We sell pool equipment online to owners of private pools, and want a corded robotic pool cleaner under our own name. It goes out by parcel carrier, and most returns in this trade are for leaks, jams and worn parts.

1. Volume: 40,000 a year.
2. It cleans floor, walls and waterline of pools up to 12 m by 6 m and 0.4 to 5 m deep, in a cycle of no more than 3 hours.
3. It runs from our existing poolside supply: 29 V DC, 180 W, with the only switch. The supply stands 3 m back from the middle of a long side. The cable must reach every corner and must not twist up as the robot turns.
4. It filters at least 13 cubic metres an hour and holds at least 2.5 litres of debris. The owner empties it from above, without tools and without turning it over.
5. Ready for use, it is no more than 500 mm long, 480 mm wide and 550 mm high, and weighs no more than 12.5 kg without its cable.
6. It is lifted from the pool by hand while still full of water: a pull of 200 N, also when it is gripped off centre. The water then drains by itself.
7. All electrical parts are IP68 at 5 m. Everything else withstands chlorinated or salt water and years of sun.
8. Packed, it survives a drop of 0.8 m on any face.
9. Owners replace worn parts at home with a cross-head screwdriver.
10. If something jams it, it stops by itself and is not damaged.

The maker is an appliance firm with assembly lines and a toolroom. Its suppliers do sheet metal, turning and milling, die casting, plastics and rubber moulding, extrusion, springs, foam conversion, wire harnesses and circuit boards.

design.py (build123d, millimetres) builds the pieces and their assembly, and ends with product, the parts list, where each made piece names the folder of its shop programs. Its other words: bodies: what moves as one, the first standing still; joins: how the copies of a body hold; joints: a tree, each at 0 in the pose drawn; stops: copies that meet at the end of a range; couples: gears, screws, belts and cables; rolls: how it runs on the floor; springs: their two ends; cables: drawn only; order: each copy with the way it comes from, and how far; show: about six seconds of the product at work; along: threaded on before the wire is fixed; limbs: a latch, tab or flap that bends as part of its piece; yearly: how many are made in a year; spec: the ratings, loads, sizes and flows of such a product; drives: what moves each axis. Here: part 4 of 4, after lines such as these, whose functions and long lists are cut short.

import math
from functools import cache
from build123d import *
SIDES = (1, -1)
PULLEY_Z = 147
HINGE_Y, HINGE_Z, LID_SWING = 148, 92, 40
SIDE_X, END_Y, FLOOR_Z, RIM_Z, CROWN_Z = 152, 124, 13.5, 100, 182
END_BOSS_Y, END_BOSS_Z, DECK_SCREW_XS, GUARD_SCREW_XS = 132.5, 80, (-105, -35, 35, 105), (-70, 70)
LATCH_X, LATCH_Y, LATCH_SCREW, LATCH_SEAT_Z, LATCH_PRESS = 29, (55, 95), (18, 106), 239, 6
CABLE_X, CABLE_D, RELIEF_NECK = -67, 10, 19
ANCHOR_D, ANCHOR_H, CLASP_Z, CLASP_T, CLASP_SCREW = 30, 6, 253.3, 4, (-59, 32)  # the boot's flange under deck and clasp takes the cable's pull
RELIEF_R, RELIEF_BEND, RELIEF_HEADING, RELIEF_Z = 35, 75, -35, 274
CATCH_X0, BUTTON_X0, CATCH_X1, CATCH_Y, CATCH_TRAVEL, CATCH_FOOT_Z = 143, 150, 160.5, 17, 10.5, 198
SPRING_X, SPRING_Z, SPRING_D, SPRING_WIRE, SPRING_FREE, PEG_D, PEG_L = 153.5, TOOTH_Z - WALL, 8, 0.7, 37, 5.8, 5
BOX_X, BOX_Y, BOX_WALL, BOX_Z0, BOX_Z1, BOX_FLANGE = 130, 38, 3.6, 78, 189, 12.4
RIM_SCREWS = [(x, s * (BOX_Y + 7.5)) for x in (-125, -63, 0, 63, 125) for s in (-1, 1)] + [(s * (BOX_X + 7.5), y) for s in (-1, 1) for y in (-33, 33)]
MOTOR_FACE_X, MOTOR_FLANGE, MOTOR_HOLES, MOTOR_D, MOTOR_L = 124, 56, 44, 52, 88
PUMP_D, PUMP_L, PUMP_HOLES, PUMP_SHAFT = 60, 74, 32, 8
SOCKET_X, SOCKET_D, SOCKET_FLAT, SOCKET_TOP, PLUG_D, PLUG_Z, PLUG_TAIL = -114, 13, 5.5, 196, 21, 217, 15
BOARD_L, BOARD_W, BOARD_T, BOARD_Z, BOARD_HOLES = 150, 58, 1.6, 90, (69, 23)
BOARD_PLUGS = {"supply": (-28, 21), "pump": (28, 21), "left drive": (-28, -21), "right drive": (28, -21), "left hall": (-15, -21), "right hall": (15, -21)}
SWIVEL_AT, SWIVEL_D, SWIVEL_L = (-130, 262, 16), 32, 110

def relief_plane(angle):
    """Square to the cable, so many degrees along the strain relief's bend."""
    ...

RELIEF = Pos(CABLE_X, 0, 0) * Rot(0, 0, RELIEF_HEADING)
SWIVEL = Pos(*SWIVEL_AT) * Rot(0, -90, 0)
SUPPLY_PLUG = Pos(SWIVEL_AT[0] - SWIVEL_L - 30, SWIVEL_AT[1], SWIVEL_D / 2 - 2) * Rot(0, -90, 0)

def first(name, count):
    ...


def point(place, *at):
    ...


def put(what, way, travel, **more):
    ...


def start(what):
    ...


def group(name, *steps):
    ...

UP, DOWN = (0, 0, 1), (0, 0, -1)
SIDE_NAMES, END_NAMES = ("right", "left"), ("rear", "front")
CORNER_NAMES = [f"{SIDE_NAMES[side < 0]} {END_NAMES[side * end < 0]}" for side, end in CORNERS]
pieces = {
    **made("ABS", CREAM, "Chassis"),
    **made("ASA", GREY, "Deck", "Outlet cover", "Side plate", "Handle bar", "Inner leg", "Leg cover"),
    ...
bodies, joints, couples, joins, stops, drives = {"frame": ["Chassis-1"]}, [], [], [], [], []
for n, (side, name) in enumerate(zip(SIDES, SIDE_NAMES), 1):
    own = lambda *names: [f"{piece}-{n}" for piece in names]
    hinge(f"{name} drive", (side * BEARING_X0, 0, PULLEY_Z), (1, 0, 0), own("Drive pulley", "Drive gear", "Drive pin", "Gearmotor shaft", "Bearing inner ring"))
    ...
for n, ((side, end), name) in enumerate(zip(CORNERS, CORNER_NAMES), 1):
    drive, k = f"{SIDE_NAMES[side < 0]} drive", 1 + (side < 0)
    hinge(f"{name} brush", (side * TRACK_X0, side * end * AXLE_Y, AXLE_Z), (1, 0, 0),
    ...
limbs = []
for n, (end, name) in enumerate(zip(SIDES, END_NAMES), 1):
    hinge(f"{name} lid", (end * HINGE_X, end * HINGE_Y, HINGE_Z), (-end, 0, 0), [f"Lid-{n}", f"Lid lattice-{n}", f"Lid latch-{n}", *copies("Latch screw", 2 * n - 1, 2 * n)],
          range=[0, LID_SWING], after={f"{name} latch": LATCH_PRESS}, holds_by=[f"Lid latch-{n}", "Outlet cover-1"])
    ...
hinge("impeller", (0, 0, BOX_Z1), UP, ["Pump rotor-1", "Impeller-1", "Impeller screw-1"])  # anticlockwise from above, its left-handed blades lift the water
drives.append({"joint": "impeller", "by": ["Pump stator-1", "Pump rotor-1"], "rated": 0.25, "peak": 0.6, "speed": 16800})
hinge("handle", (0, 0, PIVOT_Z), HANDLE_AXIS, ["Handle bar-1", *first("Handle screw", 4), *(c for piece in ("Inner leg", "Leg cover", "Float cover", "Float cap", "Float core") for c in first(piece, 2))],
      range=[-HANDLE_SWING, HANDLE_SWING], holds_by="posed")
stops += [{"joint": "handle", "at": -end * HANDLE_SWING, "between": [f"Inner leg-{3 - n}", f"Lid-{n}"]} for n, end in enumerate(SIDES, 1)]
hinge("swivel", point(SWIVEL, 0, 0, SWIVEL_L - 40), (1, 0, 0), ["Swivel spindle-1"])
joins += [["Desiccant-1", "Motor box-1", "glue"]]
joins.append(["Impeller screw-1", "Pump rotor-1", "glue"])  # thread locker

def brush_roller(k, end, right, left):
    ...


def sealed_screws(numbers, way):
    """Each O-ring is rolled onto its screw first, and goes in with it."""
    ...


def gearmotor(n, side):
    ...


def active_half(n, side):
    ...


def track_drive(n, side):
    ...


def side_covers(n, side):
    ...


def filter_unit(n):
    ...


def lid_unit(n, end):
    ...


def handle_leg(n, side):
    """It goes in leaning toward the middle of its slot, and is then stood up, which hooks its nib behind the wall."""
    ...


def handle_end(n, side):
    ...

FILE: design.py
order = [
    start("Chassis-1"), put(first("Drain disc", 2), DOWN, 15),
    group("box lid", start(["Pump stator-1", "Pump nose-1", "Pump rotor-1"]), put("Pump seal-1", UP, 45), put("Pump seal-2", UP, 45), put("Nose seal-1", UP, 50), put("Box cover-1", UP, 50),
          *sealed_screws(range(9, 13), UP), put("Cable socket-1", UP, 25), put("Socket nut-1", DOWN, 12)),
    group("motor unit", start("Motor box-1"), put(["Control board-1", "Desiccant-1"], UP, 115), put(first("Board screw", 4), UP, 115), *gearmotor(1, 1), *gearmotor(2, -1),
          put("Box gasket-1", UP, 10), put("@box lid", UP, 85), put(first("Rim screw", len(RIM_SCREWS)), UP, 25), put("Impeller-1", UP, 25), put("Impeller screw-1", UP, 20)),
    put("@motor unit", UP, 135), put(first("Seat screw", 4), DOWN, 55),
    *active_half(1, 1), *active_half(2, -1),
    group("active brush", start("Active holder-1"), put("@active half 1", (1, 0, 0), 15), put("@active half 2", (-1, 0, 0), 15)),
    put("@active brush", DOWN, 55), put(first("Holder screw", 6), DOWN, 50),
    group("deck", start("Deck-1"), *({"put": [f"Handle catch-{n}"], "path": [[0, 0, 0.5 - CATCH_TRAVEL], [-side * 1.0, 0, 0], [0, 0, -160]]} for n, side in enumerate(SIDES, 1))),
    put(first("Catch spring", 2), UP, 20), put("@deck", UP, 175), put(first("Deck screw", 2 * len(DECK_SCREW_XS)), UP, 140),
    # The plug drops through the shelf's window, and its nut is done up from the empty filter bay.
    {"put": ["Cable plug-1", "Plug nut-1"], "path": [[0, 0, 10], [CABLE_X + PLUG_D / 2 + 1 - SOCKET_X, 0, 0], [0, 0, 80]]},
    {"put": ["Strain relief-1"], "path": [[ANCHOR_D / 2 + 1, 0, 0], [0, 0, 40]]}, {"put": ["Cable clasp-1"], "path": [[35, 0, 0], [0, 0, 30]]}, put(first("Clasp screw", 2), UP, 22),
    {"put": ["Outlet cover-1"], "turn": {"at": [CABLE_X + 15, 0, RELIEF_Z - 0.5], "axis": [0, -1, 0], "angle": 16}, "path": [[18, 0, 0], [30, 0, 40]]}, put("Outlet screw-1", UP, 50),
    *filter_unit(1), *filter_unit(2), *lid_unit(1, 1), *lid_unit(2, -1),
    put("Brush guard-1", DOWN, 100), put("Brush guard-2", DOWN, 100), put(first("Guard screw", 4), DOWN, 85),
    *brush_roller(1, 1, 1, 4), *brush_roller(2, -1, 2, 3),
    *track_drive(1, 1), *track_drive(2, -1), *side_covers(1, 1), *side_covers(2, -1),
    handle_leg(1, 1), handle_leg(2, -1), put("Handle bar-1", UP, 45), *handle_end(1, 1), *handle_end(2, -1),
    put(["Swivel body-1", "Swivel spindle-1"], UP, 40), put("Supply plug-1", UP, 40),
]


def lead(d, finish, *points, body="frame"):
    """A cable through (point, direction) pairs."""
    return {"d": d, "finish": finish, "through": [[body, list(at), list(way)] for at, way in points]}


def plug_top(name, dx=0):
    return (BOARD_PLUGS[name][0] + dx, BOARD_PLUGS[name][1], BOARD_Z + BOARD_T + 6), UP


# Supply: 29 V DC, 6.2 A from the poolside unit, which has the switch: supply plug, floating cable, swivel, cable plug, socket, board J1, 8 A fuse.
# 29 V rail: timers pulse the 24 V motors at up to 83 %, and the supply gives a motor's current times its duty: 5.5 A with all three at their ratings.
# Two DRV8871 bridges (J2, J3) feed the gearmotors: 1.3 A rated, limited to 3.2 A, which takes 1.5 A from the supply at a stall.
# A MOSFET (J4) feeds the pump: 4 A rated; an amplifier reads its shunt, and a comparator ends each pulse at 9.7 A, which takes 4.6 A from the supply at a stall.
# Supply, pump, drives and Hall sensors each have a plug of another series or pitch, so that no lead fits a header that would harm it.
# The processor starts the pump before the tracks, and slows it while a track stalls or the rail sags, so that the sum stays under 6.2 A.
# 3.3 V rail, 40 mA, from the board's step-down converter, which a diode and a capacitor hold up for 0.1 s: processor, gyroscope, Hall sensors (J5, J6).
# There are no brakes, fans or stop button: the processor cuts a drive whose Hall pulses stop, and the pump by its shunt; its own sensor slows all at 70 C.
relief_end = Plane(RELIEF * relief_plane(RELIEF_BEND).location)
cables = [
    lead(CABLE_D, "#1f7fe0 plastic", ((SOCKET_X + PLUG_TAIL, 0, PLUG_Z), (1, 0, 0)), ((CABLE_X, 0, CLASP_Z - ANCHOR_H), UP), ((CABLE_X, 0, RELIEF_Z + 3), UP), (relief_end.origin, relief_end.z_dir),
         ((-22, 75, 292), (0.35, 0.8, -0.7)), ((-10, 170, 212), (-0.1, 0.7, -0.8)), ((-45, SWIVEL_AT[1] - 4, 70), (-0.35, 0.2, -1)), (SWIVEL_AT, (-1, 0, 0))),
    lead(CABLE_D, "#1f7fe0 plastic", (point(SWIVEL, 0, 0, SWIVEL_L), (-1, 0, 0)), (point(SUPPLY_PLUG, 0, 0, 0), (-1, 0, 0))),  # 17 m of it
]
RIGHT, LEFT, REAR, FRONT = (1, 0, 0), (-1, 0, 0), (0, 1, 0), (0, -1, 0)
# The leads of pump and socket are long enough to be plugged in with the cover lifted clear; they fold away under and over the gearmotors.
PUMP_LOOP = (((44, 25), RIGHT), ((98, 25), RIGHT), ((108, 15), FRONT), ((98, 5), LEFT), ((36, 10), LEFT))
SUPPLY_LOOP = (((-100, -14), (0.7, -0.7, 0)), ((-82, -24), RIGHT), ((-52, -24), RIGHT), ((-42, -14), REAR), ((-52, -4), LEFT), ((-82, -4), LEFT), ((-96, 10), REAR), ((-82, 24), RIGHT), ((-44, 24), RIGHT))
for dx, colour in ((-2, "red"), (2, "black")):
    wire = lambda *points: cables.append(lead(2, f"{colour} plastic", *points))
    flat = lambda loop, z: [((*at, z + 0.6 * dx), way) for at, way in loop]
    wire(((SOCKET_X + dx, 0, BOX_Z1 - 7), DOWN), *flat(SUPPLY_LOOP, BOX_Z1 - 12), ((BOARD_PLUGS["supply"][0] + dx, 24, PULLEY_Z + 12), DOWN), (plug_top("supply", dx)[0], DOWN))
    wire(plug_top("pump", dx), *flat(PUMP_LOOP, BOARD_Z + 19), ((20 + dx, 10, BOX_Z1 - PUMP_L + 4), UP))
    for side, name in zip(SIDES, SIDE_NAMES):
        wire(plug_top(f"{name} drive", dx), ((side * 30, -21 + dx, 124), UP), ((side * (MOTOR_FACE_X - MOTOR_L + 6), -21 + dx, PULLEY_Z - 6), (side, 0, 0)))
for side, name in zip(SIDES, SIDE_NAMES):
    cables.append(lead(3, "white plastic", plug_top(f"{name} hall"), ((side * 26, -10, 111), (side, 0.8, 0.3)), ((side * (MOTOR_FACE_X - MOTOR_L + 4), 0, PULLEY_Z - 18.5), UP)))

product = {
    "name": "Robotic pool cleaner",
    "yearly": 40000,
    "pieces": pieces,
    "bodies": bodies,
    "joins": joins,
    "joints": joints,
    "stops": stops,
    "couples": couples,
    "drives": drives,
    "limbs": limbs,
    "springs": [{"copy": f"Catch spring-{n}", "from": ["frame", [side * SPRING_X, 0, CROWN_Z]], "to": [f"{name} catch", [side * SPRING_X, 0, SPRING_Z]]}
                for n, (side, name) in enumerate(zip(SIDES, SIDE_NAMES), 1)],
    # It runs on its tracks as well as on the climbing rings, and steers by driving the two sides at different speeds
    "rolls": {"along": [0, -1, 0], "wheels": [[f"{name} brush", f"Climbing ring-{n}"] for n, name in enumerate(CORNER_NAMES, 1)], "driven_by": "right front brush"},
    "cables": cables,
    "order": order,
    "show": [{"move": {"right drive": 540, "left drive": 540, "impeller": 2880}, "seconds": 2.5, "steady": True},
             {"move": {"right drive": 0, "left drive": 0, "impeller": 5760, "handle": 45}, "seconds": 2.5, "steady": True},
             {"move": {"handle": -50, "front latch": LATCH_PRESS}, "seconds": 0.8},
             {"move": {"front lid": LID_SWING}, "seconds": 0.8}],
    # The handle lifts the robot out of the pool while it is still full of water.
    "spec": {"grams": 11000, "volts": 29, "watts": 180, "ip": 68, "loads": [{"on": "Handle bar-1", "newtons": 200, "way": list(UP)}]},
}
